**Kick-off: pulsed laser welder with Cartesian work table, for mould repair**

Tool rooms and small mould shops send worn edges out for repair and wait days. They want a pulsed laser welding machine, ordered from our catalogue, that one person can set up and use. Plan for 200 a year.

**Work**
- Average laser power 180 W, with a weld spot adjustable from 0.3 to 2 mm.
- The table takes moulds of 200 kg, up to 350 x 300 mm and 250 mm high. A flat plate must come into focus too.
- Fine positioning over at least 200 x 150 mm. Bringing a loaded mould into focus takes a minute at most.
- Larger moulds stay on the customer's trolley. The beam must reach 250 mm beyond either side of the machine, with 150 mm of height adjustment.
- The operator needs a magnified view that is safe for the eyes.

**Site**
- 230 V single phase: one 32 A outlet and ordinary 16 A outlets. Total input 5.7 kW. No mains water.
- Argon arrives by 6 mm tube. Customers' clamps fit 10 mm DIN 650 T-slots.
- Grinding dust is everywhere.
- Whatever is moved in one piece must pass an 800 mm door and fit a goods lift 1.4 m deep. The complete set stays under 400 kg.

**Safety**
- Class 4 laser to IEC 60825-1, with key control and remote interlock. Finger gaps to ISO 13854.

**Money**
- Factory cost at most EUR 14,000, for a list price near EUR 28,000. Tooling must pay back within the first year's build.

We have a fabrication bay, machine shop, paint line and assembly hall. Our regular suppliers cover castings, forgings, mouldings, extrusions, gears, grinding, plating, printed parts, electronics, optics and refrigeration.

The designer's answer:

**What the work asks**

A 200 kg mould weighs 1,960 N. It has to rise, and it has to stay supported when both cross slides stand at the end of their travel. That offset load sizes the table. The beam unit carries no load but itself, yet it must reach far and bring water and high voltage with it.

**1. Three wheeled units**

The chiller beside the cabinet in one frame would be 510 + 380 = 890 mm wide, too wide for the door. Behind it, the machine would be about 1.8 m long, too long for the lift. So cabinet, table and chiller each stand on four castors. With the beam drawn back, the main unit is 1.22 m long and 0.53 m wide over its fittings. The frames of cabinet and chiller are welded from steel tube with 2 mm walls; cast bases would add mass and patterns.

**2. A lamp-pumped laser**

A fibre source needs less power and cooling, but it would take too much of the cost target. A xenon lamp pumps a 7 x 145 mm Nd:YAG rod in a ceramic reflector, and the customer can change the lamp. Three 10,000 µF capacitors at 450 V store ½ x 0.03 x 450² = 3.0 kJ. The charger takes 4 kW, so 180 W of light needs 4.5% conversion.

The shutter stands inside the resonator, between chamber and output mirror. Closed, it stops the laser action, so it need not absorb the full beam. A stepper moves one expander lens 30 mm to set the spot.

**3. Closed water circuit**

Nearly all of the 4 kW becomes heat. At 10 l/min the water warms by 4,000 / (0.167 x 4,186) = 5.7 K. A 4 kW condensing unit cools it through a 5 kW plate exchanger. The chiller has its own 16 A plug: 4,250 W for the welder and 1,450 W for the chiller make 5.7 kW.

**4. Both the table and the beam lift**

A table lift alone would serve moulds on the table but not those on a trolley. The table rises 250 mm and the beam 200 mm. The focus starts about 118 mm above the lowered table, so it reaches the top of work up to 318 mm high. Raising the table brings a flat plate to it.

The beam unit swivels a full turn and slides 150 mm, which puts the head 568 to 718 mm out from the column, measured along the beam. Turned sideways, it reaches 308 mm beyond the cabinet's left side and 618 mm beyond its right.

**5. Table lift**

- A Tr24 x 5 screw locks itself, which a ball screw would not. The 11 N m gearmotor gives 2π x 0.33 x 11 / 0.005 = 4.6 kN; we rate it at 4.4 kN. Load and moving parts need about 2.3 kN.
- At 1,400 rpm / 25 and 5 mm a turn it lifts 4.7 mm/s, so 250 mm takes 54 s.
- Four 30 mm hardened shafts guide it. With the load 125 and 90 mm off centre, the moment is 1,960 x 0.154 = 302 N m. Over 268 mm of free length the shafts' bending alone tilts the table about 2.4 mrad; 20 mm shafts would give 12.
- A bellows keeps the dust out.

**6. Cross slides by hand**

Motors, drives and a control for two axes would cost money that spot-by-spot repair does not need. Each slide has two size 15 rails, four carriages and a 16 x 5 ball screw. The worst lower carriage carries 490 + 1,260 + 645 = 2.4 kN, against a 7.8 kN rating. Travels are 250 and 180 mm. The 440 x 340 mm aluminium top has six 10 mm T-slots at 50 mm pitch. Skirts cover both slides.

**7. A hollow column**

A screw in the middle of the column would block the way for hoses and lamp leads. So it stands 85 mm to the side, and the loom, 47 mm across, rises through a passage 49 mm wide at its narrowest. The column is 80 mm outside and 56 mm inside, hard chromed, in two bushes at 117 mm between centres. Even if the 16 kg beam unit hung 400 mm out, it would load each bush with only 157 x 400 / 117 = 0.54 kN.

The beam lift shares the table's drive plate, gears and bearings. Its 3.9 N m motor gives 1.6 kN for about 43 kg. A crossed roller bearing takes the tipping load in 15 mm of height and leaves its bore free. A stop ring limits the swivel to one turn, which protects the hoses.

The mount's cover stays 25 mm above the post, and a safety edge in that gap stops the lowering.

**8. Camera in the head**

A stereo microscope puts the operator's eyes on the laser's optical path. A camera looks through the focusing lens instead, behind an infrared filter and a glare shutter, and shows the weld on a monitor. The spatter glass comes off in its own cap, so cleaning never disturbs the lens.

**9. Safety in hardware**

The contactor's 24 V coil circuit runs through emergency stop, key, both door switches, the tube-cover switch and the remote interlock. Opening any of them cuts the mains to lamp supply and lifts and lets the shutter close, without software.

**Making 200 a year**

- Frames: sawn tube and laser-cut plate, welded in jigs and powder coated.
- Panels and chassis: laser cut and bent. The doors are punched, because they carry embossed ribs.
- Lift plate, saddle, table top and bearing blocks: milled aluminium.
- Drive and bush plates: laser-cut steel, with the seats whose spacing matters bored in one set-up.
- Column, swivel and optical barrels: turned, with the seats that must align cut in one chucking where possible.
- Optical bench and heat sink: cut from extrusions, whose dies are simple.
- Metal chamber parts that touch deionised water: stainless steel.
- Bought: motors, screws, rails, bearings, optics, switchgear, castors, refrigeration and water parts.

No piece that we make needs a mould or a casting pattern.

**Assembly and service**

1. Weld and coat the frames; fit the castors.
2. Fit guide and column to the column plate, and hang the lift drive below it.
3. Fit controls, lamp supply, deck, swivel and mount.
4. Build and leak-test the chamber; align the optics on the bench.
5. Screw the bench to its carriages. Add head, cover and pod; the loom is connected with the cover off.
6. Build the table upside down, from top to foot.
7. Fill the chiller, prove every interlock and make a trial weld.

The lamp draws out rearward over the mirror mounts, and the chamber stays in place. The table's gears are greased through the foot.

**Check against the brief**

- 180 W and 0.3 to 2 mm spot: not shown. 4.5% is near the best that lamp pumping gives, and a 0.3 mm spot allows the laser beam 0.3 / 100 x 100 / 60 = 5 mrad of divergence. Both have to be worked out for this resonator before release, then tested.
- 200 kg: to be tested. Screw, shafts and carriages hold by calculation; the plates, the shafts' screwed ends and the ball bushes, with about 1.2 kN on each half, need a load test.
- Mould size and height: met; 440 x 340 mm top, 318 mm focus height.
- Positioning: met, 250 x 180 mm.
- Lift time: 54 s for the full travel at rated speed; to be tested loaded.
- Reach and beam height: met, at least 308 mm and 200 mm. On the left the chiller must be parked elsewhere.
- Input 5.7 kW at 230 V: the nameplate ratings add up to it with no margin for the simmer supply or the motors' losses; to be tested. The controller's software, which is not part of the model, must pause the charger while a lift runs; then, less 130 W of lifts, plus 30 W of simmer, welding takes 5.6 kW.
- Argon tube: met; the rear bulkhead fitting takes 6 mm.
- T-slots: met; throat, base and the 17 mm depth suit DIN 650. At 15 mm they would be 2 mm short of it. The 5 mm left under them is to be load-tested.
- Dust: slides and lifts have covers and wipers, and filter mats in magnetic frames cover the air inlets of cabinet and chiller, which would let the dust in if left open; to be tested, and the cooling with them. The rear fans blow outward, so the cabinet draws its air through its mat, but also through the gaps round its doors and panels, which are up to 4 mm wide. These let dust past the mat and need rubber seals. So do the 0.5 mm gaps at the ends of the tube cover, close to the optics.
- Door and lift: met, 0.53 and 1.22 m for the largest unit; the table is to be measured again once its feet stand further out.
- Under 400 kg: estimated at 300 to 335 kg, without the table's wider foot and the chiller's larger condenser; to be weighed with both.
- Safe view, key, remote interlock and the finger gap at the mount: provided for; to be tested. The weld itself is not screened, so the customer needs a guarded laser area and goggles. IEC 60825-1 asks for a fail-safe or redundant warning of emission, which the touch screen alone would miss. So the pod has two red warning lamps, each fed from the capacitor bank through its own resistor and leads. The charger fills the bank as soon as the contactor closes, so both are lit whenever the lamp supply is on or still charged; that they show through the goggles is to be tested. The standard also wants a manual reset after the remote interlock or the mains has dropped out; the coil circuit lacks one and needs a reset button with a self-holding relay.
- Cost: not costed. Hand slides, lamp pumping, shared lift parts and the absence of moulds serve it. The EUR 14,000 and the first-year payback of extrusion dies, rib tools and jigs have to be worked out before release.
- One person: the units roll and join by plugs and hoses; setting up alone is to be tried.

**Trade-offs and hazards**

- Nothing interlocks the two lifts. With the beam down, the table can drive work into the head or the beam tube. Both run only while a button is held, which is not enough: protection here is missed. Safety edges under the beam unit, and on every side that the rolling head can turn down, must stop the table's rise and the beam's descent; their places and travel have to be worked out, and the overrun has to be tested.
- The table must stand on its five levelling feet for work. At the corner of travel the load's centre lies only 6 mm inside their outline. Loaded and raised on its castors, it would tip at an estimated 5 to 7 degrees, so it is rolled empty. A safe stance is missed: castors and feet must stand further out, yet pass the door; their spread has to be worked out for a raised load at the corner with someone leaning on it, and tilt-tested.
- The chiller has almost no cooling reserve at full lamp power, and the filter mats take air from it. A sure reserve is missed: it needs a larger condenser, which cools more without more input; its size has to be worked out, and whether that is enough behind dusty mats has to be tested.

The model below does not have the lifts' safety edges, the table's wider stance, the larger condenser, the manual reset or the seals round the cabinet's doors and panels and the tube cover yet. We hold its release until all five are made.

design.py (build123d, millimetres) builds the pieces and their assembly, and ends with product, the parts list, where each made piece names the folder of its shop programs. Its other words: bodies: what moves as one, the first standing still; joins: how the copies of a body hold; joints: a tree, each at 0 in the pose drawn; stops: copies that meet at the end of a range; couples: gears, screws, belts and cables; followers: pushed along until they touch; cables: drawn only; order: each copy with the way it comes from, and how far; show: about six seconds of the product at work; pushed: stays until it is moved on; slings: cloth or cord fast to two bodies; carries: the load of its use; yearly: how many are made in a year; spec: the ratings, loads, sizes and flows of such a product; drives: what moves each axis; tools: tool points with their payload; unit: two parts of one bought reducer or screw. Part 1 of 6:

FILE: design.py
"""Pulsed Nd:YAG mould repair welder: cabinet with lifting, swivelling and sliding beam unit, pedestal cross table, and water chiller."""

import math
from collections import namedtuple

from build123d import *


def grid(dx, dy, x=0, y=0):
    """The corners of a dx by dy rectangle about (x, y)."""
    return [(x + i * dx / 2, y + j * dy / 2) for i in (-1, 1) for j in (-1, 1)]


def pair(dx, dy, x=0, y=0):
    """Two points, (dx, dy) apart, about (x, y)."""
    return [(x - dx / 2, y - dy / 2), (x + dx / 2, y + dy / 2)]


def circle(d, count, start=0, x=0, y=0):
    """A bolt circle about (x, y)."""
    angles = [math.radians(start + 360 * k / count) for k in range(count)]
    return [(x + d / 2 * math.cos(a), y + d / 2 * math.sin(a)) for a in angles]


def spread(centres, points):
    """A hole pattern repeated about each centre."""
    return [(cx + x, cy + y) for cx, cy in centres for x, y in points]


# ---- Shop standards
PITCH = {2.5: 0.45, 3: 0.5, 4: 0.7, 5: 0.8, 6: 1, 8: 1.25, 10: 1.5, 12: 1.75}  # ISO 261 coarse
CLEAR = {2.5: 2.9, 3: 3.4, 4: 4.5, 5: 5.5, 6: 6.6, 8: 9, 10: 11, 12: 13.5}  # ISO 273 medium
WIDE = {3: 3.8, 4: 5, 5: 6.5}  # clearance across bends and welds
FINE = 1  # pitch of the optical, sensor and socket threads
SKIN, SHEET, PLATE = 1.5, 2, 12  # thicknesses; a bend's inside radius is one thickness
RIVET_BUSH = {3: (6, 8, 3.2), 4: (7, 9.5, 3.8), 5: (8.4, 11, 4.4)}  # serrated rivet bushes for thin sheet: hole, body, height
RIVET_HOLE = {d: size[0] for d, size in RIVET_BUSH.items()}
RIVET_NUT = (5, 7, 12)  # blind rivet nut for the tubes: thread, hole, length
LEAD_IN, PILOT_PLAY, ROD_PLAY, PRESS = 0.5, 0.05, 0.03, 0.02
EDGE_BREAK = 0.3  # on cut edges that a hand meets

# ---- Frames and panels
TUBE, TUBE_WALL, TUBE_R = 40, 2, 3
CAB_L, CAB_W, CAB_CORNER, DECK_Z = 755, 510, 95, 720
CENTRE_Y = CAB_W / 2
CASTOR_H, CASTOR_WHEEL, CASTOR_TRAIL, CASTOR_PLATE = 88, 65, 25, 3
CASTOR_HOLES = grid(52, 52)
CASTOR_INSET, BAR_W, BAR_T = 35, 76, 10
CASTOR_X = (135, 715)
FRAME_Z = CASTOR_H + BAR_T
RING_Z = (FRAME_Z + TUBE / 2, DECK_Z - SHEET - TUBE / 2)  # middles of the lower and upper rails
POST_H, PANEL_Z = RING_Z[1] - RING_Z[0] - TUBE, sum(RING_Z) / 2
FRONT_POST_W = 80
SIDE_RAIL, REAR_RAIL = (CAB_L - CAB_CORNER, 22.5, 45), (CAB_W, 45, 45)  # outer length and both mitres
FRONT_RAIL, CORNER_RAIL = (CAB_W - 2 * CAB_CORNER, 22.5, 22.5), (CAB_CORNER * math.sqrt(2), 22.5, 22.5)
DOOR_SPAN = CAB_L - TUBE - CAB_CORNER - FRONT_POST_W
DOOR_X = CAB_L - TUBE - DOOR_SPAN / 2
PANEL_GAP, PANEL_RECESS, PANEL_FLANGE, DOOR_FLANGE = 2, 1.5, 15, 30
PANEL_H = POST_H - 2 * PANEL_GAP
STRIP_W, STRIP_T, STRIP_L, STRIP_PITCH = 20, 5, 500, 460
FRONT_SCREW = 20  # from the post, along the cut corner
DECK_SCREW_X, DECK_SCREW_SPAN = (DOOR_X - 120, DOOR_X + 120), 190
DECK_HOLES = [(x, y) for x in DECK_SCREW_X for y in (TUBE / 2, CAB_W - TUBE / 2)] + pair(0, DECK_SCREW_SPAN, TUBE / 2, CENTRE_Y) + pair(0, DECK_SCREW_SPAN, CAB_L - TUBE / 2, CENTRE_Y)
LOCKS, LOCK_D = pair(470, 0, 0, 206), 19
RIB_X, RIB_L, RIB_W, RIB_H, RIB_R = (-150, 0, 150), 400, 40, 1.5, 8
POST_SOCKET, SOCKET_D, NUT_ACCESS = (12, -150), 16, 32  # GX16
MAGNET_D, CATCH_Y, SWITCH_D, SWITCH_L, SWITCH_NOSE = 10, 170, 10, 30, 1.5  # door magnets and cover switches
TRAY_AT, TRAY_SIZE, TRAY_H = (145, 305), 180, 18
HATCH_AT, HATCH_SIZE = (390, 345), (270, 270)
HATCH_HOLES = grid(246, 200)
DECK_GROMMET, GROMMET_D = (335, 72), 44
FAN, FAN_T, FAN_HOLES = 120, 38, grid(105, 105)
REAR_FANS = pair(170, 0, 0, 150)
REAR_WATER, REAR_GAS, REAR_SOCKET, REAR_MAINS = pair(40, 0, -155, -225), (-155, -180), (-110, -180), (170, -70)
REAR_SWITCH, REAR_OUTLET, REAR_INTERLOCK = (90, -20), (165, -140), (-70, -60)
REAR_MAT, SIDE_MAT, MAT_T, MAT_RIM = (210, 150), (400, 240), 5, 10  # filter mats over the air inlets of cabinet and chiller
ISOLATOR_HOLES, ISOLATOR_PLATE, OUTLET_D, OUTLET_NOSE, OUTLET_POLES = grid(48, 48), 6, 20, 28, circle(13, 4, 90)
WATER_D, GAS_D, GLAND_D = 20, 12, 25  # threads of the bulkhead fittings and cable glands
CONDUIT_D, MAINS_D, HOSE_D, CORD_D, LAMP_LEAD_D, LINE_D = 18, 14, 12, 8, 8, 6  # cables and hoses

# ---- Electrics
CONTROL_X, CONTROL_SIZE, CONTROL_SPAN = 545, (310, 606), 250
CONTROL_HOLES = grid(CONTROL_SPAN, RING_Z[1] - RING_Z[0])
DIN_Y, DIN_L = 25, 290  # EN 60715 top hat rail, 35 x 7.5
DIN_HOLES = pair(276, 0, 0, DIN_Y)
Device = namedtuple("Device", "x width height depth")
BREAKER, CONTACTOR, SUPPLY, TERMINALS = Device(110, 36, 84, 72), Device(66, 45, 84, 88), Device(20, 40, 124, 112), Device(-27, 48, 56, 62)
RELAYS = [Device(-62 - 18 * k, 16, 76, 66) for k in range(4)]
MOTOR_FUSE, SIMMER_FUSE, SUPPLY_FUSE = (Device(x, 8, 72, 56) for x in (-129, -139, 139))
BOARD_AT, BOARD_SIZE, BOARD_T, BOARD_LIFT = (-55, 190), (150, 100), 1.6, 10
BOARD_HOLES = grid(140, 90) + pair(0, 90)
HEADER_Y = 35
HEADERS = {**{name: (x, -HEADER_Y) for name, x in (("table", -58), ("lift", -41), ("relays", -23), ("pedal", -6), ("lamp", 13), ("chiller", 32), ("contactor", 44), ("supply", 57))},
           **{name: (x, HEADER_Y) for name, x in (("pendant", -54), ("pod", -32), ("beam", 2), ("gas", 35), ("fans", 55))}}
VALVE_AT, VALVE_HOLES, EARTH_AT = (100, 180), pair(0, 56), (125, -50)
CHASSIS_AT, CHASSIS_SIZE, CHASSIS_LIFT = (440, 300), (480, 260, 200), 20
CHASSIS_HOLES = grid(446, 236)
CHASSIS_FLANGE, CHASSIS_RELIEF = 20, 3 * SHEET  # the long sides are folded up and carry the floor from mount to mount
CHASSIS_FAN_Z, CHASSIS_EARTH, FLOOR_EARTH = 100, (145, -118), (500, 100)
DOOR_EARTH, REAR_EARTH, STUD_FLANGE, STUD_L = (75, -240), (180, -200), 1, 8
CHARGER_AT, CHARGER_HOLES = (-120, 0), grid(100, 216)
SINK_AT, SINK_SIZE, SINK_HOLES = (10, -70), (120, 80, 45), pair(60, 70)
SINK_BASE, SINK_LEG, SINK_FIN, SINK_FINS = 10, 10, 5, 3
SINK_PITCH = (SINK_SIZE[1] - 2 * SINK_LEG + SINK_FIN) / (SINK_FINS + 1)
IGBT_HOLES, IGBT_FLANGE = grid(93, 48), 6  # 62 mm module
TRIGGER_AT, TRIGGER_HOLES = (10, 60), grid(60, 96)
SIMMER_AT, SIMMER_HOLES = (100, 60), pair(0, 110)
BLEED_AT, BLEED_HOLES = (105, -66), pair(0, 108)
MODULE_HOLES = spread([CHARGER_AT], CHARGER_HOLES) + spread([TRIGGER_AT], TRIGGER_HOLES) + spread([SIMMER_AT], SIMMER_HOLES) + spread([BLEED_AT], BLEED_HOLES)
FOOT = 3  # thickness of the bought modules' feet
BANK = [(188, y) for y in (-78, 0, 78)]
CAP_D, CAP_H, CAP_POLES, CAP_STUD, BUS_SIZE = 76, 220, 32, 16, (18, 200, 3)

# ---- Screw drive, alike in table and cabinet; its frame lies on the drive plate, on the screw's axis
GEAR_MODULE, GEAR_TEETH, GEAR_FACE, GEAR_HUB, GEAR_BOSS, BACKLASH = 2, 44, 16, 12, 7, 0.16
MOTOR_Y = GEAR_MODULE * GEAR_TEETH
GEAR_Z = -PLATE - GEAR_BOSS - GEAR_FACE
JOURNAL, KEY, KEY_L, KEY_Z, KEYWAY_TOP = 15, 5, 20, -32, 9.8  # DIN 6885
SHAFT_END = GEAR_Z - GEAR_HUB
GEARHEAD, GEARHEAD_H, MOTOR_PILOT, GEAR_HUB_D = 90, 60, 34, 32
GEAR_BOSS_D = 19  # bears on the 6002's inner ring; the key ends below it, and the keyway runs out through its wall
LIFT_SCREW_D, LIFT_LEAD, TABLE_THREAD, BEAM_THREAD = 24, 5, 288, 238  # ISO 2904 trapezoidal
TABLE_THRUST, BEAM_THRUST, TABLE_LOAD = 4400, 1600, 1960  # newtons
STOP_WASHER = (8.4, 30, 3)
MOTOR_HOLES = circle(104, 4, 45)
PILLARS, PILLAR_D, PILLAR_L, DRIVE_EARTH = grid(170, 220), 20, 273, (80, 0)
HOUSING_D, HOUSING_WAIST, HOUSING_FLANGE, HOUSING_HOLES = 42, 22, 8, circle(52, 4, 45)
THRUST_BEARING, RADIAL_BEARING = (15, 28, 9), (15, 32, 9)  # 51102, 6002
THRUST_SEAT, THRUST_RELIEF = 3, THRUST_BEARING[1] + 1  # the housing grips the 51102's housing washer only; its cage and shaft washer run clear
THRUST_TOP, THRUST_COLLAR_D, THRUST_COLLAR_T = HOUSING_FLANGE + THRUST_BEARING[2], 26, 4  # the 51102 wants an abutment of 23
SCREW_SHOULDER = THRUST_TOP + THRUST_COLLAR_T
NUT_TOP, NUT_L, NUT_FLANGE_D, NUT_FLANGE, NUT_PILOT, NUT_HOLES = 56, 32, 66, 12, 32, circle(44, 4, 45)
SENSOR_R, SENSOR_BAR, SENSOR_D, SENSOR_GAP = 48, 16, 8, 1
LIMIT_LOW, LIMIT_HIGH = NUT_TOP - NUT_FLANGE, NUT_TOP - 1.5  # the edges of the nut's flange trip the switches just before the stops
LOOM_BORE = 50

# ---- Beam lift and swivel
COLUMN_X, COLUMN_Y, BEAM_LIFT = 190, 100, 200
COLUMN_D, COLUMN_BORE, COLUMN_TOP, COLUMN_OFFSET = 80, 56, 863, 85
COLUMN_HOLES = circle(68, 6, 30)
COLUMN_PLATE_Z = RING_Z[1] - TUBE / 2
BEAM_DRIVE_Z = COLUMN_PLATE_Z - PILLAR_L
COLUMN_Z = BEAM_DRIVE_Z + NUT_TOP + PLATE
COLUMN_L = COLUMN_TOP - COLUMN_Z
TORQUE_ROD, TORQUE_ARM_W = PILLARS[-1], 40  # the pillar farthest from the column keeps it from turning
ROD_BUSH_D, ROD_BUSH_FLANGE, ROD_BUSH_HOLES = 54, 8, circle(43, 4, 45)  # LMF20
GUIDE_D, GUIDE_L, GUIDE_Z = 112, 159, COLUMN_PLATE_Z + PLATE
GUIDE_HOLES = circle(98, 6)
BUSH_D, BUSH_L, BUSH_PILOT, WIPER_D, WIPER_H = 85, 40, 4, 88, 6
POST_SIZE, POST_FLANGE, POST_FLANGE_X = (120, 144, 140), (180, 176), 10
POST_HOLES = grid(160, 160, POST_FLANGE_X)
POST_RAIL_HOLES, POST_DECK_HOLES = (spread([(COLUMN_X, COLUMN_Y)], POST_HOLES[k::2]) for k in (0, 1))
SEAT_D, SEAT_H, SEAT_GRIP, SEAT_RIM, DRUM_D, DRUM_H = 152, 16, 8, 23, 132, 15
SWIVEL_BEARING, SWIVEL_RACE = (55, 120, 15), 85
INNER_HOLES, OUTER_HOLES, HUB_T = circle(65, 8, 22.5), circle(105, 8, 22.5), 3
RING_GRIP = 9.5  # of the outer ring under its screws
MOUNT_Z = COLUMN_TOP + SEAT_H + SWIVEL_BEARING[2] + HUB_T
MOUNT_FRONT, MOUNT_REAR, MOUNT_SIDE, MOUNT_COVER_H = -78, 105, 86, 40
FINGER_GAP, EDGE_W, EDGE_H, EDGE_GRIP = 25, 7, 30, 6  # ISO 13854; the safety edge closes the gap
MOUNT_COVER_Z = DECK_Z + POST_SIZE[2] + FINGER_GAP - MOUNT_Z
MOUNT_SCREW_Y = (-50, 50)
CLAMP_SIZE, CLAMP_AXIS, CLAMP_GAP, CLAMP_HOLES, LEVER_STUD = (36, 24, 34), 26, 2, pair(22, 0), 32
SLIT_X, SLIT_W, EAR_SPAN, EAR_Y, PINCH_Y, DRUM_PLAY = 20, 4, (-44, 42), 94, 80, 0.1  # the swivel's split collar
COLLAR_HOLES, COLLAR_SPACER, LEVER_SLEEVE, SWIVEL_STUD = pair(22, 0, -23, 84), (6.6, 12, 20), (6.6, 12, 60), 100
STOP_R, STOP_HEAD, STOP_LUG, STOP_RING_T = 70.5, 8.5, 14, 10
LOST_MOTION = math.degrees(math.asin((STOP_HEAD + STOP_LUG) / 2 / STOP_R))  # the stop ring gives way so far, which leaves the swivel one full turn
SEAT_STOPS = [circle(2 * STOP_R, 1, 90 + side * 2 * LOST_MOTION)[0] for side in (-1, 1)]
MOUNT_STOP = (0, -STOP_R)

# ---- Pod: its side's corners (x, z) from the column's axis and the pod's floor
POD_Z, POD_W, POD_Y = 935, 226, 7
POD_CHIN, POD_NOSE, POD_BROW, POD_CROWN = (-125, 0), (-140, 63), (-45, 208), (143, 208)
POD_NAPE, POD_STEP, POD_HEEL = (143, 51), (92, 51), (62, 0)
POD_LIP = 22
POD_FEET = grid(104, 130, -8)
POD_BACK_Z = (POD_CROWN[1] + POD_NAPE[1]) / 2
POD_BACK_HOLES = grid(190, 131)
SCREEN_CUT, BUTTON_D = (192, 138), 22  # 7 inch panel; IEC 60947-5-1 buttons
SCREEN_BEZEL, SCREEN_GLASS, BEZEL_T, STOP_STROKE = (200, 146), (152, 92), 5, 5
STOP_AT, KEY_AT, CONDUIT_AT = -22, -64, -80  # across their faces
LAMPS_AT = pair(34, 0, 55)  # the warning lamps, beside stop and key
LOOM_SLOT, LOOM_Z, LOOM_Y, POD_EARTH = (58, 28), 1052, 170, (0, 70)
ENTRY_SIZE, ENTRY_T, ENTRY_HOLES = (84, 38), 10, pair(72, 0)
Strand = namedtuple("Strand", "d side layer")  # a line of the loom, and its place in the bundle
LOOM = {"feed": Strand(HOSE_D, -17.5, 0), "drain": Strand(HOSE_D, 17.5, 0), "anode": Strand(LAMP_LEAD_D, -5.5, 7), "cathode": Strand(LAMP_LEAD_D, 5.5, 7),
        "gas": Strand(LINE_D, -4, -2.5), "signal": Strand(LINE_D, 4, -2.5), "interlock": Strand(4, -9.5, -9), "earth": Strand(4, 9.5, -9)}

# ---- Profile rails, size 15
RAIL_W, RAIL_H, RAIL_PITCH, RAIL_GRIP = 15, 12.5, 60, 7
RAIL_SEAT_W, RAIL_SEAT_Z = 16, PLATE - 1  # milled into the mount plate
CARRIAGE_L, CARRIAGE_W, CARRIAGE_TOP, CARRIAGE_HOLES = 56, 34, 24, grid(26, 26)
LONG_RAIL, SHORT_RAIL = 430, 320

# ---- Beam unit: x from the column's axis, y and z from the beam
BEAM_Y, BEAM_Z, BEAM_SLIDE = 185, 1010, 150
TUBE_FRONT, TUBE_REAR, TUBE_W, TUBE_CROWN, END_T = -425, 335, 120, 12, 10
BENCH_L, BENCH_X = TUBE_REAR - TUBE_FRONT - 2 * END_T, (TUBE_REAR + TUBE_FRONT) / 2
BENCH_UNDER = MOUNT_Z + RAIL_SEAT_Z + CARRIAGE_TOP - BEAM_Z
BENCH_T, BENCH_SKIRT, BENCH_LEDGE, BENCH_RIB, BENCH_INSIDE, LAND_W, LAND_H = 11, 7, 15, 35, 50, 92, 1
BENCH_TOP = BENCH_UNDER + BENCH_T
COVER_SCREW_X, COVER_SCREW_Z, COVER_SWITCH_X = (-330, 0, 330), BENCH_UNDER + 25, 235
END_HOLES = pair(60, 0, 0, BENCH_UNDER + BENCH_T / 2) + pair(108.5, 0, 0, BENCH_UNDER + 27)
BEAM_GAUGE, BEAM_RAIL_X = 56, -109
BEAM_CARRIAGES = grid(LONG_RAIL - BEAM_SLIDE - CARRIAGE_L, BEAM_GAUGE, BEAM_RAIL_X + BEAM_SLIDE / 2)
BUMPER_D, BUMPER_H = 12, 18
BEAM_BUMPERS = pair(LONG_RAIL + BUMPER_D, 0, BEAM_RAIL_X, BEAM_Y + BEAM_GAUGE / 2)
ARM_L, ARM_W = 462, 90
SLIDE_CLAMP_Y = BEAM_Y + TUBE_W / 2 + CLAMP_GAP + CLAMP_SIZE[1] / 2
MOUNT_CLAMP_HOLES = spread([(0, SLIDE_CLAMP_Y)], CLAMP_HOLES)
BEAM_RAILS, RAIL_SEATS = (pair(0, gauge, BEAM_RAIL_X, BEAM_Y) for gauge in (BEAM_GAUGE, BEAM_GAUGE + RAIL_SEAT_W - RAIL_W))
HEAD_GLAND_Z, HEAD_GLAND_D = -47, 20

# ---- Laser
CHAMBER_X, CHAMBER_L, CHAMBER_W, CHAMBER_H, LAMP_Z = -34, 130, 56, 66, 16
CAVITY_Z, CAVITY_D = LAMP_Z / 2, 42
CHAMBER_HOLES, CRADLE_HOLES = grid(42, 52, 0, CAVITY_Z), grid(90, 28)
CRADLE_PINS, DOWEL_D, DOWEL_L, DOWEL_HOLE, DOWEL_DEPTH = pair(60, 28), 6, 55, 6.02, 7
CRADLE_H = CAVITY_Z - CHAMBER_H / 2 - BENCH_TOP
GASKET_T, END_BLOCK_T, GLAND_T, PLENUM_D, PORT_X = 1, 20, 3, 36, 8
ROD_D, ROD_L, LAMP_D, LAMP_L, SEAL_CORD, SEAL_DEPTH = 7, 145, 10, 240, 2, 2.7
ROD_AND_LAMP, HOLDER_L, HOLDER_SOCKET, HOLDER_NECK = [(0, 0), (0, LAMP_Z)], 28, 6, 8.5
HOLDER_Z = (ROD_L - CHAMBER_L) / 2 - HOLDER_SOCKET
GLAND_BORE, GLAND_RECESS, ROD_FLOAT, ROD_WATERWAY = LAMP_D + 0.5, 1.5, 0.8, 11  # the rod floats in its O-rings, so the chamber's screws squeeze the gaskets and not the crystal
PIN_D, CONTACT_D, CONTACT_L, CONTACT_SCREWS, BOOT_BORE = 5, 14, 22, (6, 17), 13
FLOW_TUBE_D, FLOW_TUBE_BORE, FLAG_Z = 14, 12, 4
REFLECTOR_FLATS, FLOOD_D, FLOOD_HOLES = 28, 2.5, pair(10, 0, 0, CAVITY_Z) + pair(32, 0, 0, CAVITY_Z)
OPTIC_W, OPTIC_T, OPTIC_FEET = 56, 12, 40
POINTER_X, REAR_MIRROR_X, COUPLER_X = 275, 190, -220
TILT_FOOT, TILT_TOP, TILT_T, TILT_GAP, MIRROR_D, MIRROR_T = -42, 10, 8, 3, 15, 5  # the lamp is drawn out rearward over the mounts' tops, and the chamber stays
TILT_PIVOT, TILT_SCREWS = (-18, -26), [(18, -26), (-18, 4)]
SHUTTER_X, SHUTTER_Z, SHUTTER_SWING, SHUTTER_FOOT, SOLENOID_HOLES = -194, -35, 45, 40, pair(18, 0)
EXPANDER_X, EXPANDER_SPAN, SPOT_TRAVEL = -332, 56, 30  # the lenses stand 42 to 12 apart: the finest spot at 40, and 3 mm at 12
SPINDLE_Z, STEPPER_HOLES, LENS_BUSH, LENS_ROD_D = -42, grid(23, 23), (12, 19), 6  # NEMA 11; LM6UU
LENS_RODS = pair(40, 0, 0, SPINDLE_Z)
HOME_AT, LENS_SLIDE_T = (-19, 19), 12
HOME_GAP = EXPANDER_SPAN - SPOT_TRAVEL - LENS_SLIDE_T
JUNCTION_X, JUNCTION_H, JUNCTION_HOLES, BENCH_EARTH = 140, 18, pair(0, 80), (168, -35)
EXPANDER_LENS, SPOT_LENS, LENS_DEPTH, STEPPER_PILOT = 25, 12, 4, 22

# ---- Head: from the point where the beam turns down
HEAD_X, HEAD_W, HEAD_LOW, HEAD_HIGH = -568, 64, -55, 60
HEAD_THREAD, HEAD_PITCH, RING_THREAD, THREAD_L = 36, 1.5, 32, 9
NECK_D, NECK_L, NECK_HOLES, NECK_CLAMP = 54, 65, circle(45, 4, 45), 54
WAIST_D, WAIST_Z = 46, (33, 39)
SPIGOT_D, SPIGOT_L, SPIGOT_FLANGE, SPIGOT_PILOT, SPIGOT_HOLES, APERTURE = 36, 50, 8, 30, circle(55, 4, 45), 22
SPIGOT_FREE = TUBE_FRONT - NECK_L - HEAD_X - HEAD_W / 2
GROOVE_D, GROOVE_W = 31, 6.2  # takes the clamp knob and the retaining screw
COLLAR_D, ROLL_PLAY = 40, 0.1  # hard anodising takes half of the play
DRAG_RING_CORD, DRAG_GROOVE_W = 3, 4  # a greased O-ring on the journal brakes the loosened head with about 1 N m
ROLL_STOP_R, ROLL_STOP_HEAD, ROLL_RING_T, ROLL_NOTCH_D = 14.5, (5.5, 3), 5, 29
ROLL_LOST = 2 * math.degrees(math.asin(ROLL_STOP_HEAD[0] / 2 / ROLL_STOP_R))  # the roll ring gives way so far, which leaves the head one full turn
NECK_FLOOR = NECK_L - SPIGOT_L - ROLL_STOP_HEAD[1] - ROLL_RING_T - 0.5
CELL_D, CELL_WALL, CELL_TOP, CELL_PIVOT_Z, CELL_SCREW_Z, CELL_LAND, DIMPLE_D = 30, 5, 46, 20, 41, 2.4, 2
CELL_BORE, HEAD_BORE, CELL_SHOULDER = HEAD_THREAD - HEAD_PITCH, 32, 17.2
ADJUSTER_D, ADJUSTER_PITCH, PIVOT_L, PLUNGER_L, PLUNGER_NOSE = 3, 0.35, 16, 15, 0.8
BARREL_D, BARREL_L, LENS_D, LENS_SEAT, FOCUS = 44, 95, 30, 20, 100
LOCK_RING_T, GLASS_T, LENS_SPACER_L = 3, 2, 7
RING_DEPTH, LIGHT_GROOVE = LENS_SEAT - GLASS_T - LENS_SPACER_L, (42, 4.4)
GLASS_CAP_D, GLASS_CAP_L, GLASS_CAP_NOSE, GLASS_DEPTH = 43, 13, 7, 5
ADAPTER_H, ADAPTER_SCREW_Z, ADAPTER_LEAD_Z, VIEW_D = 28, 22, 5, 25
CAMERA_Z, CAMERA_H, LIGHT_SCREW_Z, THUMB_STUD, KNOB_STUD = 36, 32, 4, 20, 20
GAS_PORT_X, GAS_PORT_Z, NOZZLE_AT, NOZZLE_DIP, NOZZLE_L = 23, -44, (68, 0, -112), 45, 68
NOZZLE_D, NOZZLE_BORE, NOZZLE_CONE, NOZZLE_THREAD, NOZZLE_SPIGOT = 11, 5, 25, 8, 10
HOSE_FOOT, HOSE_END, HOSE_COIL_R, HOSE_DROOP, HOSE_LINKS = 16, 22, 28, 30, 17  # parked in one coil, which passes under the clamp knob; let out, it brings the nozzle to the focus
LEAD_BUSH = (2, 5, 14)
MONITOR_SIZE, MONITOR_Y, MONITOR_HOLES = (180, 152, 20), -83, pair(0, 50)
MONITOR_GLASS, GLASS_ROOM = (172, 144), 1.2
BRACKET_HOLES, BRACKET_T = pair(0, 40, -12), 4

# ---- Table
TABLE_X, TABLE_Z, TABLE_LIFT = -338, 660, 250
TOP_T, SLOT_PITCH, SLOTS = 22, 50, 6
SLOT_THROAT, SLOT_W, SLOT_H, SLOT_DEPTH = 10, 17, 7, 17  # DIN 650, for M8
FOOT_SIZE, FOOT_R, FOOT_T, FOOT_WAIST = (456, 530), 75, 20, 150
FOOT_CASTORS, JACK_X = grid(330, 410), 203
FOOT_JACKS = pair(0, 480) + [(-JACK_X, 0)] + pair(0, 270, JACK_X)  # the front and rear feet level it, the side feet steady it
FOOT_TOP, SPACER_L = CASTOR_H + FOOT_T, 42
TABLE_DRIVE_Z = FOOT_TOP + SPACER_L + PLATE
HEAD_PLATE_Z = TABLE_DRIVE_Z + PILLAR_L
SHROUD_SIZE, SHROUD_R, SHROUD_H = (244, 294), 30, HEAD_PLATE_Z + PLATE - FOOT_TOP
COVER_H, COVER_Z, COVER_MARGIN, COVER_LAP = 228, 167, 34, 18
LUG_SIZE, TABLE_SOCKET, TABLE_GLAND, SHROUD_EARTH, FOOT_EARTH = (20, 40, 5), (-15, 26), (-85, 26), (-55, 26), (100, -40)
LUGS = pair(SHROUD_SIZE[0] - 2 * SKIN - LUG_SIZE[0], 0)
SHAFTS, SHAFT_D, SHAFT_L, SHAFT_SINK, SHAFT_SOCKET, SHAFT_THREAD = grid(150, 110), 30, 400, 6, 3, (12, 28)
BALL_BUSH_D, BALL_BUSH_FLANGE, BALL_BUSH_HOLES = 45, 10, circle(60, 4, 45)
SLIDE_GAP, SLIDE_PLATE, SLIDE_GRIP, SCREW_DROP = 50, 14, 7, 21
TOP_Z = TABLE_Z - TOP_T
SADDLE_Z = TOP_Z - SLIDE_GAP - SLIDE_PLATE
LIFT_PLATE_Z = SADDLE_Z - SLIDE_GAP - SLIDE_PLATE
RAM_D, RAM_L = 56, LIFT_PLATE_Z - TABLE_DRIVE_Z - NUT_TOP
Slide = namedtuple("Slide", "length width rail gauge spacing travel reach")  # reach: from the skirt to the knob
CROSS = Slide(330, 260, SHORT_RAIL, 190, 70, 180, 8)
LONG = Slide(440, 340, LONG_RAIL, 200, 110, 250, 30)
BALL_SCREW_D, BALL_LEAD, SCREW_BEARING = 16, 5, (12, 28, 8)  # 7001 and 6001
FLOATING_Z, CIRCLIP, KNOB_FLAT = 13, (11.5, 16, 1), 4.5
RETAINER_T, RETAINER_BORE, SHIM = 5, 23, (20, 28, 0.3)  # DIN 988; the shim is picked to take up the bearing pair's play
BLOCK_IN = SHEET + RETAINER_T
BALL_NUT_D, BALL_NUT_FLANGE, BALL_NUT_HOLES = 28, 10, circle(38, 4, 45)
BRACKET_L, BRACKET_W, BRACKET_FEET = 28, 88, pair(0, 72)
BLOCK_T, BLOCK_W, BLOCK_H, BLOCK_SPAN, SKIRT_SPAN, DRAG_X = 24, 94, 38, 80, 56, 20
SKIRT_H, BUFFER, BUFFER_AT = 42, 15, (32, 10)
KNOB_D, KNOB_T, KNOB_HUB_D, KNOB_HUB, KNOB_BORE, KNOB_SEAT, CRANK_R = 54, 16, 26, 12, 10, 26, 18
CAN_D, CAN_H = 66, 115
PEDAL_PIVOT, EXTENSION_SIZE, OUTLET_PITCH = (40, 0, 19), (195, 88, 36), 55

# ---- Chiller: from the middle of its plan
CHILLER_AT, CHILLER_L, CHILLER_W = (437, 805), 600, 380
CHILLER_SIDE_RAIL, CHILLER_END_RAIL = (CHILLER_L, 45, 45), (CHILLER_W, 45, 45)
CHILLER_BAR_X, CHILLER_FLOOR_T, LID_SPAN = 260, 5, 400
LID_HOLES = grid(LID_SPAN, CHILLER_W - TUBE)
THERMOSTAT_AT, THERMOSTAT_CUT, PILOT_AT, PILOT_D = (-10, 190), (112, 60), (-118, 170), 12
THERMOSTAT_BEZEL, THERMOSTAT_GLASS = (122, 70), (84, 30)
BAND_Y, BAND_SIZE, BAND_HOLES = 52, (296, 120), grid(230, 100)
ROCKER_AT, ROCKER_CUT = (80, 0), (22, 30)
CHILLER_WATER, CHILLER_SOCKET, CHILLER_FUSE, CHILLER_CORD = pair(40, 0, -70, 215), (10, 215), (50, 215), (90, 215)
CONDENSER_AT, CONDENSER_HOLES = (115, 0), grid(130, 250, -40)
TANK_AT, TANK_SIZE, TANK_CAP_X, TANK_HOLES = (-172, 62), (140, 120, 220), -25, pair(0, 140)
TANK_OUTLET = (22, -TANK_SIZE[1] / 2, 15)  # the pump draws from the tank's floor
PUMP_AT, PUMP_HOLES = (-180, -80), grid(60, 96)
FILTER_AT, FILTER_HOLES, FILTER_H = (-62, -80), pair(0, 90), 200
EXCHANGER_AT, EXCHANGER_HOLES = (-58, 70), pair(0, 100)
CHILLER_HOLES = spread([CONDENSER_AT], CONDENSER_HOLES) + spread([PUMP_AT], PUMP_HOLES) + spread([FILTER_AT], FILTER_HOLES) + spread([EXCHANGER_AT], EXCHANGER_HOLES) + spread([TANK_AT], TANK_HOLES)
CHILLER_EARTH, CHILLER_FRONT_EARTH, CHILLER_REAR_EARTH, BAND_EARTH = (-110, -30), (60, -60), (90, 160), (30, -30)

UP, DOWN, REAR, FRONT, LEFT, RIGHT = (0, 0, 1), (0, 0, -1), (1, 0, 0), (-1, 0, 0), (0, 1, 0), (0, -1, 0)
ABOVE, BELOW = (Align.CENTER, Align.CENTER, Align.MIN), (Align.CENTER, Align.CENTER, Align.MAX)
CUT = Mode.SUBTRACT


# ======== Places

def wall(origin, normal):
    """The frame of an upright or sloping face: x across, y up, z outward."""
    return Location(Plane(origin, Vector(UP).cross(Vector(normal)), normal))


def over(points, z=0, frame=Location()):
    """Places at the points, looking along the frame's z."""
    return [frame * Pos(x, y, z) for x, y in points]


def under(points, z=0, frame=Location()):
    """Places at the points, looking against the frame's z."""
    return [place * Rot(180, 0, 0) for place in over(points, z, frame)]


def each(frames, places):
    """The places in every one of the frames."""
    return [frame * place for frame in frames for place in places]


def along_x(x=0, z=0):
    """A frame that looks rearward: its x and y are y and z."""
    return wall((x, 0, z), REAR)


def against_x(x=0, z=0):
    """A frame that looks forward."""
    return wall((x, 0, z), FRONT)


def radial(r, z, turn=0):
    """Where a screw stands that comes from +y, or from so far round z."""
    return Rot(0, 0, turn) * wall((0, r, z), LEFT)


def pod_face(a, b):
    """The middle of the pod's face from corner a to corner b."""
    return wall(((a[0] + b[0]) / 2, 0, (a[1] + b[1]) / 2), (b[1] - a[1], 0, a[0] - b[0]))


def rail_holes(length):
    count = int((length / 2 - RAIL_W) // RAIL_PITCH)
    return [(k * RAIL_PITCH, 0) for k in range(-count, count + 1)]


def panel_holes(span):
    return grid(span - STRIP_W, STRIP_PITCH)


def castor_holes(width):
    return spread(pair(0, width - 2 * CASTOR_INSET), CASTOR_HOLES)


def cover_holes(side):
    return grid(side - 2 * COVER_MARGIN - COVER_LAP, COVER_H - COVER_LAP)


def block_holes(slide):
    return grid(slide.length - 2 * BLOCK_IN - BLOCK_T, BLOCK_SPAN)


def stop_post(slide):
    """The length of the post whose buffer meets the nut bracket at the end of the travel."""
    return (slide.length - slide.travel - BRACKET_L) // 2 - BLOCK_IN - BLOCK_T - BUFFER


def carriage_holes(slide):
    return spread(grid(slide.spacing, slide.gauge), CARRIAGE_HOLES)


RECESS = Pos(0, 0, -PANEL_RECESS)
DOOR_WALLS = [wall((DOOR_X, 0, PANEL_Z), RIGHT) * RECESS, wall((DOOR_X, CAB_W, PANEL_Z), LEFT) * RECESS]
DOORS = each(DOOR_WALLS, [Pos(0, -PANEL_GAP)])  # each stands on the lower rail
REAR_WALL = wall((CAB_L, CENTRE_Y, PANEL_Z), REAR) * RECESS
FRONT_PANEL = Pos(0, CENTRE_Y, PANEL_Z)
CORNER_WALLS = [wall((CAB_CORNER, side * CENTRE_Y, 0), (-1, side, 0)) * Pos(side * FRONT_SCREW, 0) * RECESS for side in (-1, 1)]
FRONT_POSTS = [post * Rot(0, 0, turn) for post, turn in zip(over(pair(0, CAB_W - TUBE, CAB_CORNER + FRONT_POST_W / 2, CENTRE_Y), PANEL_Z), (0, 180))]
POST_OUTSIDE, POST_INSIDE = (wall((POST_SOCKET[0], side * TUBE / 2, POST_SOCKET[1]), (0, side, 0)) for side in (-1, 1))
CONTROL = wall((CONTROL_X, CAB_W - TUBE - SHEET, PANEL_Z), RIGHT)
CHASSIS = Pos(*CHASSIS_AT, FRAME_Z + 2 * SHEET + CHASSIS_LIFT)  # on the chassis' floor
CHASSIS_FAN = against_x(-CHASSIS_SIZE[0] / 2, CHASSIS_FAN_Z)
COLUMN = Pos(COLUMN_X, COLUMN_Y)
MOUNT = COLUMN * Pos(0, 0, MOUNT_Z)
SWIVEL_COLLAR = MOUNT * Pos(0, 0, -COLLAR_SPACER[2] - PLATE)
PINCH = wall((EAR_SPAN[1], PINCH_Y, PLATE / 2), REAR)
POD = COLUMN * Pos(0, POD_Y, POD_Z)
POD_SLOPE, POD_FRONT, POD_UNDER = pod_face(POD_BROW, POD_NOSE), pod_face(POD_NOSE, POD_CHIN), pod_face(POD_HEEL, POD_STEP)
POD_BACK = along_x(POD_CROWN[0], POD_BACK_Z)
POD_SLOT = (LOOM_Y - COLUMN_Y - POD_Y, LOOM_Z - POD_Z - POD_BACK_Z)
BEAM = COLUMN * Pos(0, BEAM_Y, BEAM_Z)
TUBE_SWITCH = wall((COVER_SWITCH_X - BENCH_X, TUBE_W / 2 - SKIN, COVER_SCREW_Z), LEFT)
BEAM_RAIL_HOLES = spread(BEAM_RAILS, rail_holes(LONG_RAIL))
CHAMBER = BEAM * Pos(CHAMBER_X, 0)
CHAMBER_ENDS = [along_x(CHAMBER_L / 2), against_x(-CHAMBER_L / 2)]
WATER_PORT = Pos(CHAMBER_W / 2, CAVITY_Z, PORT_X) * Rot(0, 90, 0)
TILT_MOUNTS = [against_x(COUPLER_X), along_x(REAR_MIRROR_X), along_x(POINTER_X)]
EXPANDER_POSTS = [along_x(EXPANDER_X + EXPANDER_SPAN / 2), against_x(EXPANDER_X - EXPANDER_SPAN / 2)]
TILT_HOLES, OPTIC_HOLES = ([hole for post in posts for hole in pair(0, OPTIC_FEET, (post * Pos(0, 0, OPTIC_T / 2)).position.X)] for posts in (TILT_MOUNTS, EXPANDER_POSTS))
SHUTTER_HOLES = pair(0, SHUTTER_FOOT, SHUTTER_X + 14)
NECK = BEAM * against_x(TUBE_FRONT)
HEAD = BEAM * Pos(HEAD_X, 0)
HEAD_REAR, HEAD_RIGHT = along_x(HEAD_W / 2), wall((0, -HEAD_W / 2, 0), RIGHT)
MONITOR = wall((-HEAD_W / 2 - SHEET, MONITOR_Y, 0), FRONT)
GAS_INLET = wall((GAS_PORT_X, HEAD_W / 2, GAS_PORT_Z), LEFT)
NOZZLE = Pos(NOZZLE_AT) * Rot(0, 90 + NOZZLE_DIP, 0)
BARREL_END = HEAD * Pos(0, 0, HEAD_LOW - BARREL_L)
TABLE = Pos(TABLE_X, CENTRE_Y)
SHROUD = TABLE * Pos(0, 0, FOOT_TOP)
WIDE_SIDES = [wall((side * SHROUD_SIZE[0] / 2, 0, COVER_Z), (side, 0, 0)) for side in (-1, 1)]
NARROW_SIDES = [wall((0, side * SHROUD_SIZE[1] / 2, COVER_Z), (0, side, 0)) for side in (-1, 1)]
SHROUD_SOCKET, SHROUD_GLAND = over([TABLE_SOCKET, TABLE_GLAND], 0, along_x(SHROUD_SIZE[0] / 2))
DRIVES = [TABLE * Pos(0, 0, TABLE_DRIVE_Z), COLUMN * Pos(0, COLUMN_OFFSET, BEAM_DRIVE_Z)]
DRIVE_SHAFTS = each(DRIVES, [Location(), Pos(0, MOTOR_Y) * Rot(0, 0, 180 / GEAR_TEETH)])
SENSOR_BARS = [DRIVES[0] * Rot(0, 0, -90) * Pos(SENSOR_R, 0), DRIVES[1] * Rot(0, 0, 180) * Pos(SENSOR_R, 0)]
SADDLE, TOP = TABLE * Pos(0, 0, SADDLE_Z), TABLE * Pos(0, 0, TOP_Z) * Rot(0, 0, 90)  # undersides; each knob lies at -x
SLIDES = [(SADDLE, CROSS), (TOP, LONG)]
SLIDE_AXES = [frame * Pos(0, 0, -SCREW_DROP) for frame, _ in SLIDES]
SLIDE_ENDS = [frame * Rot(0, 0, turn) * Pos(-slide.length / 2, 0, -SCREW_DROP) for frame, slide in SLIDES for turn in (0, 180)]
KNOB_ENDS, FAR_ENDS = SLIDE_ENDS[::2], SLIDE_ENDS[1::2]
KNOBS = [end * against_x(-slide.reach) for end, (_, slide) in zip(KNOB_ENDS, SLIDES)]
CHILLER = Pos(*CHILLER_AT)
CHILLER_FLOOR = CHILLER * Pos(0, 0, FRAME_Z + CHILLER_FLOOR_T)
CHILLER_FRONT, CHILLER_REAR = CHILLER * against_x(-CHILLER_L / 2, PANEL_Z) * RECESS, CHILLER * along_x(CHILLER_L / 2, PANEL_Z) * RECESS
CHILLER_SIDES = [CHILLER * wall((0, side * CHILLER_W / 2, PANEL_Z), (0, side, 0)) * RECESS for side in (-1, 1)]
BAND = CHILLER_FRONT * Pos(0, BAND_Y)
# Each circuit's socket has its own number of pins: pedal, table limits (two), chiller (two), remote interlock.
SOCKETS = each(FRONT_POSTS, [POST_OUTSIDE]) + [SHROUD * SHROUD_SOCKET, REAR_WALL * Pos(*REAR_SOCKET), CHILLER_REAR * Pos(*CHILLER_SOCKET), REAR_WALL * Pos(*REAR_INTERLOCK)]
MAIN_SWITCH, TABLE_OUTLET = over([REAR_SWITCH, REAR_OUTLET], 0, REAR_WALL)
WATER_PORTS = over(REAR_WATER, 0, REAR_WALL) + over(CHILLER_WATER, 0, CHILLER_REAR)
FANS = under(REAR_FANS, -SKIN, REAR_WALL) + under([(0, 0)], -SHEET, CHASSIS * CHASSIS_FAN)
PEDAL = Pos(-8, -32) * Rot(0, 0, -10)
EXTENSION = Pos(212, -292) * Rot(0, 0, -27)
SUPPLY_PLUG, EXTENSION_PLUG = wall((850, 330, 30), RIGHT), wall((842, 120, 19), FRONT)


# ======== Features

def slab(length, width, height, at=(0, 0, 0), radius=0, mode=Mode.ADD):
    """A block that stands on the point, its upright edges rounded."""
    with BuildSketch(Plane(at)) as outline:
        RectangleRounded(length, width, radius) if radius else Rectangle(length, width)
    extrude(outline.sketch, height, mode=mode)


def boss(places, d, height):
    with Locations(*places):
        Cylinder(d / 2, height, align=ABOVE)


def bore(places, d, depth):
    with Locations(*places):
        Cylinder(d / 2, depth, align=BELOW, mode=CUT)


def blind_thread(places, d, depth):
    """A tapped hole, drilled three pitches deeper."""
    bore(places, d, depth)
    bore(places, round(d - PITCH[d], 1), depth + 3 * PITCH[d])


def counterbore(places, d, sink, depth):
    """The hole for a sunk ISO 4762 screw."""
    bore(places, {4: 8, 5: 10, 6: 11, 12: 20}[d], sink)
    bore(places, CLEAR[d], depth)


def window(places, width, height, depth, radius=2):
    for place in places:
        with BuildSketch(Plane(place)) as opening:
            RectangleRounded(width, height, radius)
        extrude(opening.sketch, -depth, mode=CUT)


def slots(frame, points, length, width, depth):
    with BuildSketch(Plane(frame)) as field:
        with Locations(*points):
            SlotOverall(length, width)
    extrude(field.sketch, -depth, mode=CUT)


def vent(x, y, rows, pitch=11):
    """The middles of a column of slots."""
    return [(x, y + (k - (rows - 1) / 2) * pitch) for k in range(rows)]


def turned(*corners):
    """A solid about z through corners (diameter, z) or (diameter, z, chamfer)."""
    with BuildSketch(Plane.XZ) as section:
        Polygon(*[(corner[0] / 2, corner[1]) for corner in corners], align=None)
        for d, z, size in (corner for corner in corners if len(corner) == 3):
            chamfer(section.vertices().sort_by_distance((d / 2, z))[0], size)
    revolve(section.sketch, Axis.Z)


def outline(corners, radius, plane=Plane.XY):
    """A polygon with rounded corners; a third number is a corner's own radius."""
    with BuildSketch(plane) as shape:
        Polygon(*[corner[:2] for corner in corners], align=None)
        for corner in corners:
            if size := (corner[2] if len(corner) == 3 else radius):
                fillet(shape.vertices().sort_by_distance(corner[:2])[0], size)
    return shape.sketch


def folded(path, thickness, plane=Plane.XY, radius=None):
    """The section of a bent sheet that lies to the left of the path."""
    radius, points = radius or thickness, [Vector(point) for point in path]
    ways = [(b - a).normalized() for a, b in zip(points, points[1:])]
    near, far = [], []
    for point, before, after in zip(points, ways[:1] + ways, ways + ways[-1:]):
        inner = point + Vector(UP).cross(before + after) * (thickness / (1 + before.dot(after)))
        turn = before.cross(after).Z
        radii = (0, 0) if abs(turn) < 1e-9 else (radius + thickness, radius) if turn > 0 else (radius, radius + thickness)
        near.append((point.X, point.Y, radii[0]))
        far.append((inner.X, inner.Y, radii[1]))
    return outline(near + far[::-1], 0, plane)


# ======== Frames and panels

def tube_section(plane, width=TUBE):
    with BuildSketch(plane) as section:
        RectangleRounded(width, TUBE, TUBE_R)
        RectangleRounded(width - 2 * TUBE_WALL, TUBE - 2 * TUBE_WALL, TUBE_R - TUBE_WALL, mode=CUT)
    return section.sketch


def mitred_rail(length, start, end, upright=(), inward=()):
    """A frame rail along x, its outer face on y = 0, with holes for rivet nuts through both flat walls and in the inner one."""
    with BuildPart() as rail:
        extrude(tube_section(Plane((0, TUBE / 2, 0), LEFT, REAR)), length)
        for x, way, angle in ((0, 1, math.radians(start)), (length, -1, math.radians(end))):
            split(bisect_by=Plane((x, 0, 0), z_dir=(way * math.cos(angle), -math.sin(angle), 0)))
        for x in upright:
            bore([(x, TUBE / 2, TUBE / 2)], RIVET_NUT[1], TUBE)
        for x in inward:
            bore([wall((x, TUBE, 0), LEFT)], RIVET_NUT[1], TUBE_WALL)
    return rail.part


def make_side_rail():
    return mitred_rail(*SIDE_RAIL, [x - CAB_CORNER for x in (*DECK_SCREW_X, *(x for x, _ in POST_RAIL_HOLES))], [x - CAB_CORNER for x, _ in pair(CONTROL_SPAN, 0, CONTROL_X)])


def make_front_rail():
    return mitred_rail(*FRONT_RAIL, [x for x, _ in pair(DECK_SCREW_SPAN, 0, FRONT_RAIL[0] / 2)])


def make_corner_rail():
    return mitred_rail(*CORNER_RAIL)


def make_rear_rail():
    return mitred_rail(*REAR_RAIL, [x for x, _ in pair(DECK_SCREW_SPAN, 0, CENTRE_Y)])


def make_chiller_side_rail():
    return mitred_rail(*CHILLER_SIDE_RAIL, [x for x, _ in pair(LID_SPAN, 0, CHILLER_L / 2)])


def make_chiller_end_rail():
    return mitred_rail(*CHILLER_END_RAIL)


def make_frame_post():
    with BuildPart() as post:
        extrude(tube_section(Plane.XY), POST_H / 2, both=True)
        bore([against_x(-TUBE / 2, TUBE - POST_H / 2)], 4.5, TUBE_WALL)  # vent for welding
    return post.part


def make_front_post():
    with BuildPart() as post:
        extrude(tube_section(Plane.XY, FRONT_POST_W), POST_H / 2, both=True)
        bore([POST_OUTSIDE], SOCKET_D + 0.5, TUBE_WALL)
        bore([POST_INSIDE], NUT_ACCESS, TUBE_WALL)  # for the socket's nut and its lead
    return post.part


def strip(length):
    with BuildPart() as flat:
        slab(STRIP_W, length, -STRIP_T)
        bore(over(pair(0, STRIP_PITCH)), 5, STRIP_T)
    return flat.part


def make_panel_strip():
    return strip(STRIP_L)


def make_door_strip():
    with BuildPart() as flat:
        slab(STRIP_W, STRIP_L, -STRIP_T)
        bore([(0, CATCH_Y)], MAGNET_D + 0.2, STRIP_T)
        bore([(0, -CATCH_Y)], SWITCH_D, STRIP_T)  # M10 x 1
    return flat.part


def make_front_strip():
    return strip(POST_H)


def castor_bar(width):
    with BuildPart() as bar:
        slab(BAR_W, width, BAR_T, radius=4)
        bore(over(castor_holes(width), BAR_T), 8, BAR_T)
    return bar.part


def make_castor_bar():
    return castor_bar(CAB_W)


def make_chiller_castor_bar():
    return castor_bar(CHILLER_W)


def cabinet_plan(inset, front=None, rear=None):
    """The cabinet's outline, moved in by inset, between two values of x."""
    corner = CAB_CORNER + inset * math.sqrt(2)
    front, rear = front or inset, rear or CAB_L - inset
    half = [(front, corner - front), (corner - inset, inset), (rear, inset)]
    return half + [(x, CAB_W - y) for x, y in half[::-1]]


def make_cabinet_floor():
    with BuildPart() as floor:
        extrude(outline(cabinet_plan(TUBE + 1), 3), SHEET)
        bore(over(spread([CHASSIS_AT], CHASSIS_HOLES) + [FLOOR_EARTH], SHEET), RIVET_HOLE[5], SHEET)
    return floor.part


def make_column_plate():  # welded between the upper rails; carries the guide and hangs the lift drive
    with BuildPart() as plate:
        extrude(outline([(x - COLUMN_X, y - COLUMN_Y) for x, y in cabinet_plan(TUBE, COLUMN_X - 105, COLUMN_X + 105)], 1), PLATE)
        bore([(0, 0, PLATE)], BUSH_D + 0.5, PLATE)
        bore(over(GUIDE_HOLES, PLATE), 7, PLATE)
        bore(over(spread([(0, COLUMN_OFFSET)], PILLARS), PLATE), CLEAR[8], PLATE)
        window([Pos(0, 230, PLATE)], 110, 200, PLATE, 20)
    return plate.part


def make_deck():
    with BuildPart() as deck:
        extrude(outline(cabinet_plan(0), 3), SHEET)
        bore([(COLUMN_X, COLUMN_Y, SHEET)], GUIDE_D + 3, SHEET)
        bore(over([DECK_GROMMET], SHEET), GROMMET_D, SHEET)
        window(over([TRAY_AT], SHEET), TRAY_SIZE - 2 * SKIN, TRAY_SIZE - 2 * SKIN, SHEET, 4)
        window(over([HATCH_AT], SHEET), HATCH_SIZE[0] - 50, HATCH_SIZE[1] - 60, SHEET, 10)
        bore(over(DECK_HOLES + POST_RAIL_HOLES, SHEET), WIDE[5], SHEET)
        bore(over(POST_DECK_HOLES, SHEET), RIVET_HOLE[5], SHEET)
        bore(over(spread([HATCH_AT], HATCH_HOLES), SHEET), RIVET_HOLE[4], SHEET)
    return deck.part

def make_tool_tray():
    half = TRAY_SIZE / 2
    with BuildPart() as tray:
        for plane in (Plane.XZ, Plane.YZ):
            extrude(folded([(-half, TRAY_H), (-half, 0), (half, 0), (half, TRAY_H)], SKIN, plane), half - 3 * SKIN, both=True)
    return tray.part


def make_deck_hatch():
    with BuildPart() as hatch:
        slab(*HATCH_SIZE, SKIN, radius=4)
        bore(over(HATCH_HOLES, SKIN), WIDE[4], SKIN)
    return hatch.part


def panel_blank(span, flange=PANEL_FLANGE):
    """A panel for an opening of that span, its face on z = 0, folded in at top and bottom."""
    half = PANEL_H / 2
    extrude(folded([(half, -flange), (half, 0), (-half, 0), (-half, -flange)], SKIN, Plane.YZ), span / 2 - PANEL_GAP, both=True)


def make_door():
    with BuildPart() as door:
        panel_blank(DOOR_SPAN, DOOR_FLANGE)
        for x in RIB_X:  # embossed ribs
            for z, mode in ((0, Mode.ADD), (-SKIN, CUT)):
                with BuildSketch(Plane((x, 0, z))):
                    RectangleRounded(RIB_W + 2 * RIB_H, RIB_L + 2 * RIB_H, RIB_R + RIB_H)
                extrude(amount=RIB_H, taper=45, mode=mode)
        bore(over(LOCKS), LOCK_D + 0.3, SKIN)
        bore([wall((x - DOOR_X, -PANEL_H / 2, PANEL_RECESS - TUBE / 2), RIGHT) for x in DECK_SCREW_X], 10, SKIN)  # over the pegs
    return door.part


def make_front_panel():
    corner = CENTRE_Y - CAB_CORNER - PANEL_RECESS * math.tan(math.radians(22.5))
    wing = CAB_CORNER - 4
    with BuildPart() as panel:
        path = [(PANEL_RECESS + wing, corner + wing), (PANEL_RECESS, corner), (PANEL_RECESS, -corner), (PANEL_RECESS + wing, -corner - wing)]
        extrude(folded(path, SKIN), PANEL_H / 2, both=True)
        bore(each(CORNER_WALLS, over(pair(0, STRIP_PITCH))), WIDE[5], SKIN)
    return panel.part


def make_rear_panel():
    span = CAB_W - 2 * TUBE
    with BuildPart() as panel:
        panel_blank(span)
        bore(over(panel_holes(span)), WIDE[5], SKIN)
        slots(Location(), [slot for x, y in REAR_FANS for slot in vent(x, y, 9)] + vent(-15, -170, 12) + vent(85, -170, 12), 88, 6, SKIN)
        bore(over(spread(REAR_FANS, FAN_HOLES) + spread([REAR_SWITCH], ISOLATOR_HOLES)), CLEAR[4], SKIN)
        for points, d in ((REAR_WATER, WATER_D), ([REAR_GAS], GAS_D), ([REAR_SOCKET, REAR_INTERLOCK], SOCKET_D), ([REAR_MAINS], GLAND_D), ([REAR_OUTLET], OUTLET_D), ([REAR_SWITCH], 12)):
            bore(over(points), d + 0.3, SKIN)
    return panel.part


def make_post_half():
    length, width, height = POST_SIZE
    with BuildPart() as half:
        extrude(folded([(0, width / 2), (-length / 2, width / 2), (-length / 2, -width / 2), (0, -width / 2)], SHEET), height - 2 * SHEET)
    return half.part


def make_post_flange():
    with BuildPart() as flange:
        slab(*POST_FLANGE, SHEET, (POST_FLANGE_X, 0, 0), 4)
        bore([(0, 0, SHEET)], GUIDE_D + 3, SHEET)
        bore(over(POST_HOLES, SHEET), WIDE[5], SHEET)
    return flange.part


# ======== Electrics

def make_control_plate():
    with BuildPart() as plate:
        slab(*CONTROL_SIZE, -SHEET, radius=5)
        window([Pos(0, -170)], 220, 170, SHEET, 15)
        bore(over(CONTROL_HOLES), WIDE[5], SHEET)
        bore(over(spread([BOARD_AT], BOARD_HOLES)), RIVET_HOLE[3], SHEET)
        bore(over(DIN_HOLES + spread([VALVE_AT], VALVE_HOLES)), RIVET_HOLE[4], SHEET)
        bore(over([EARTH_AT]), RIVET_HOLE[5], SHEET)
    return plate.part
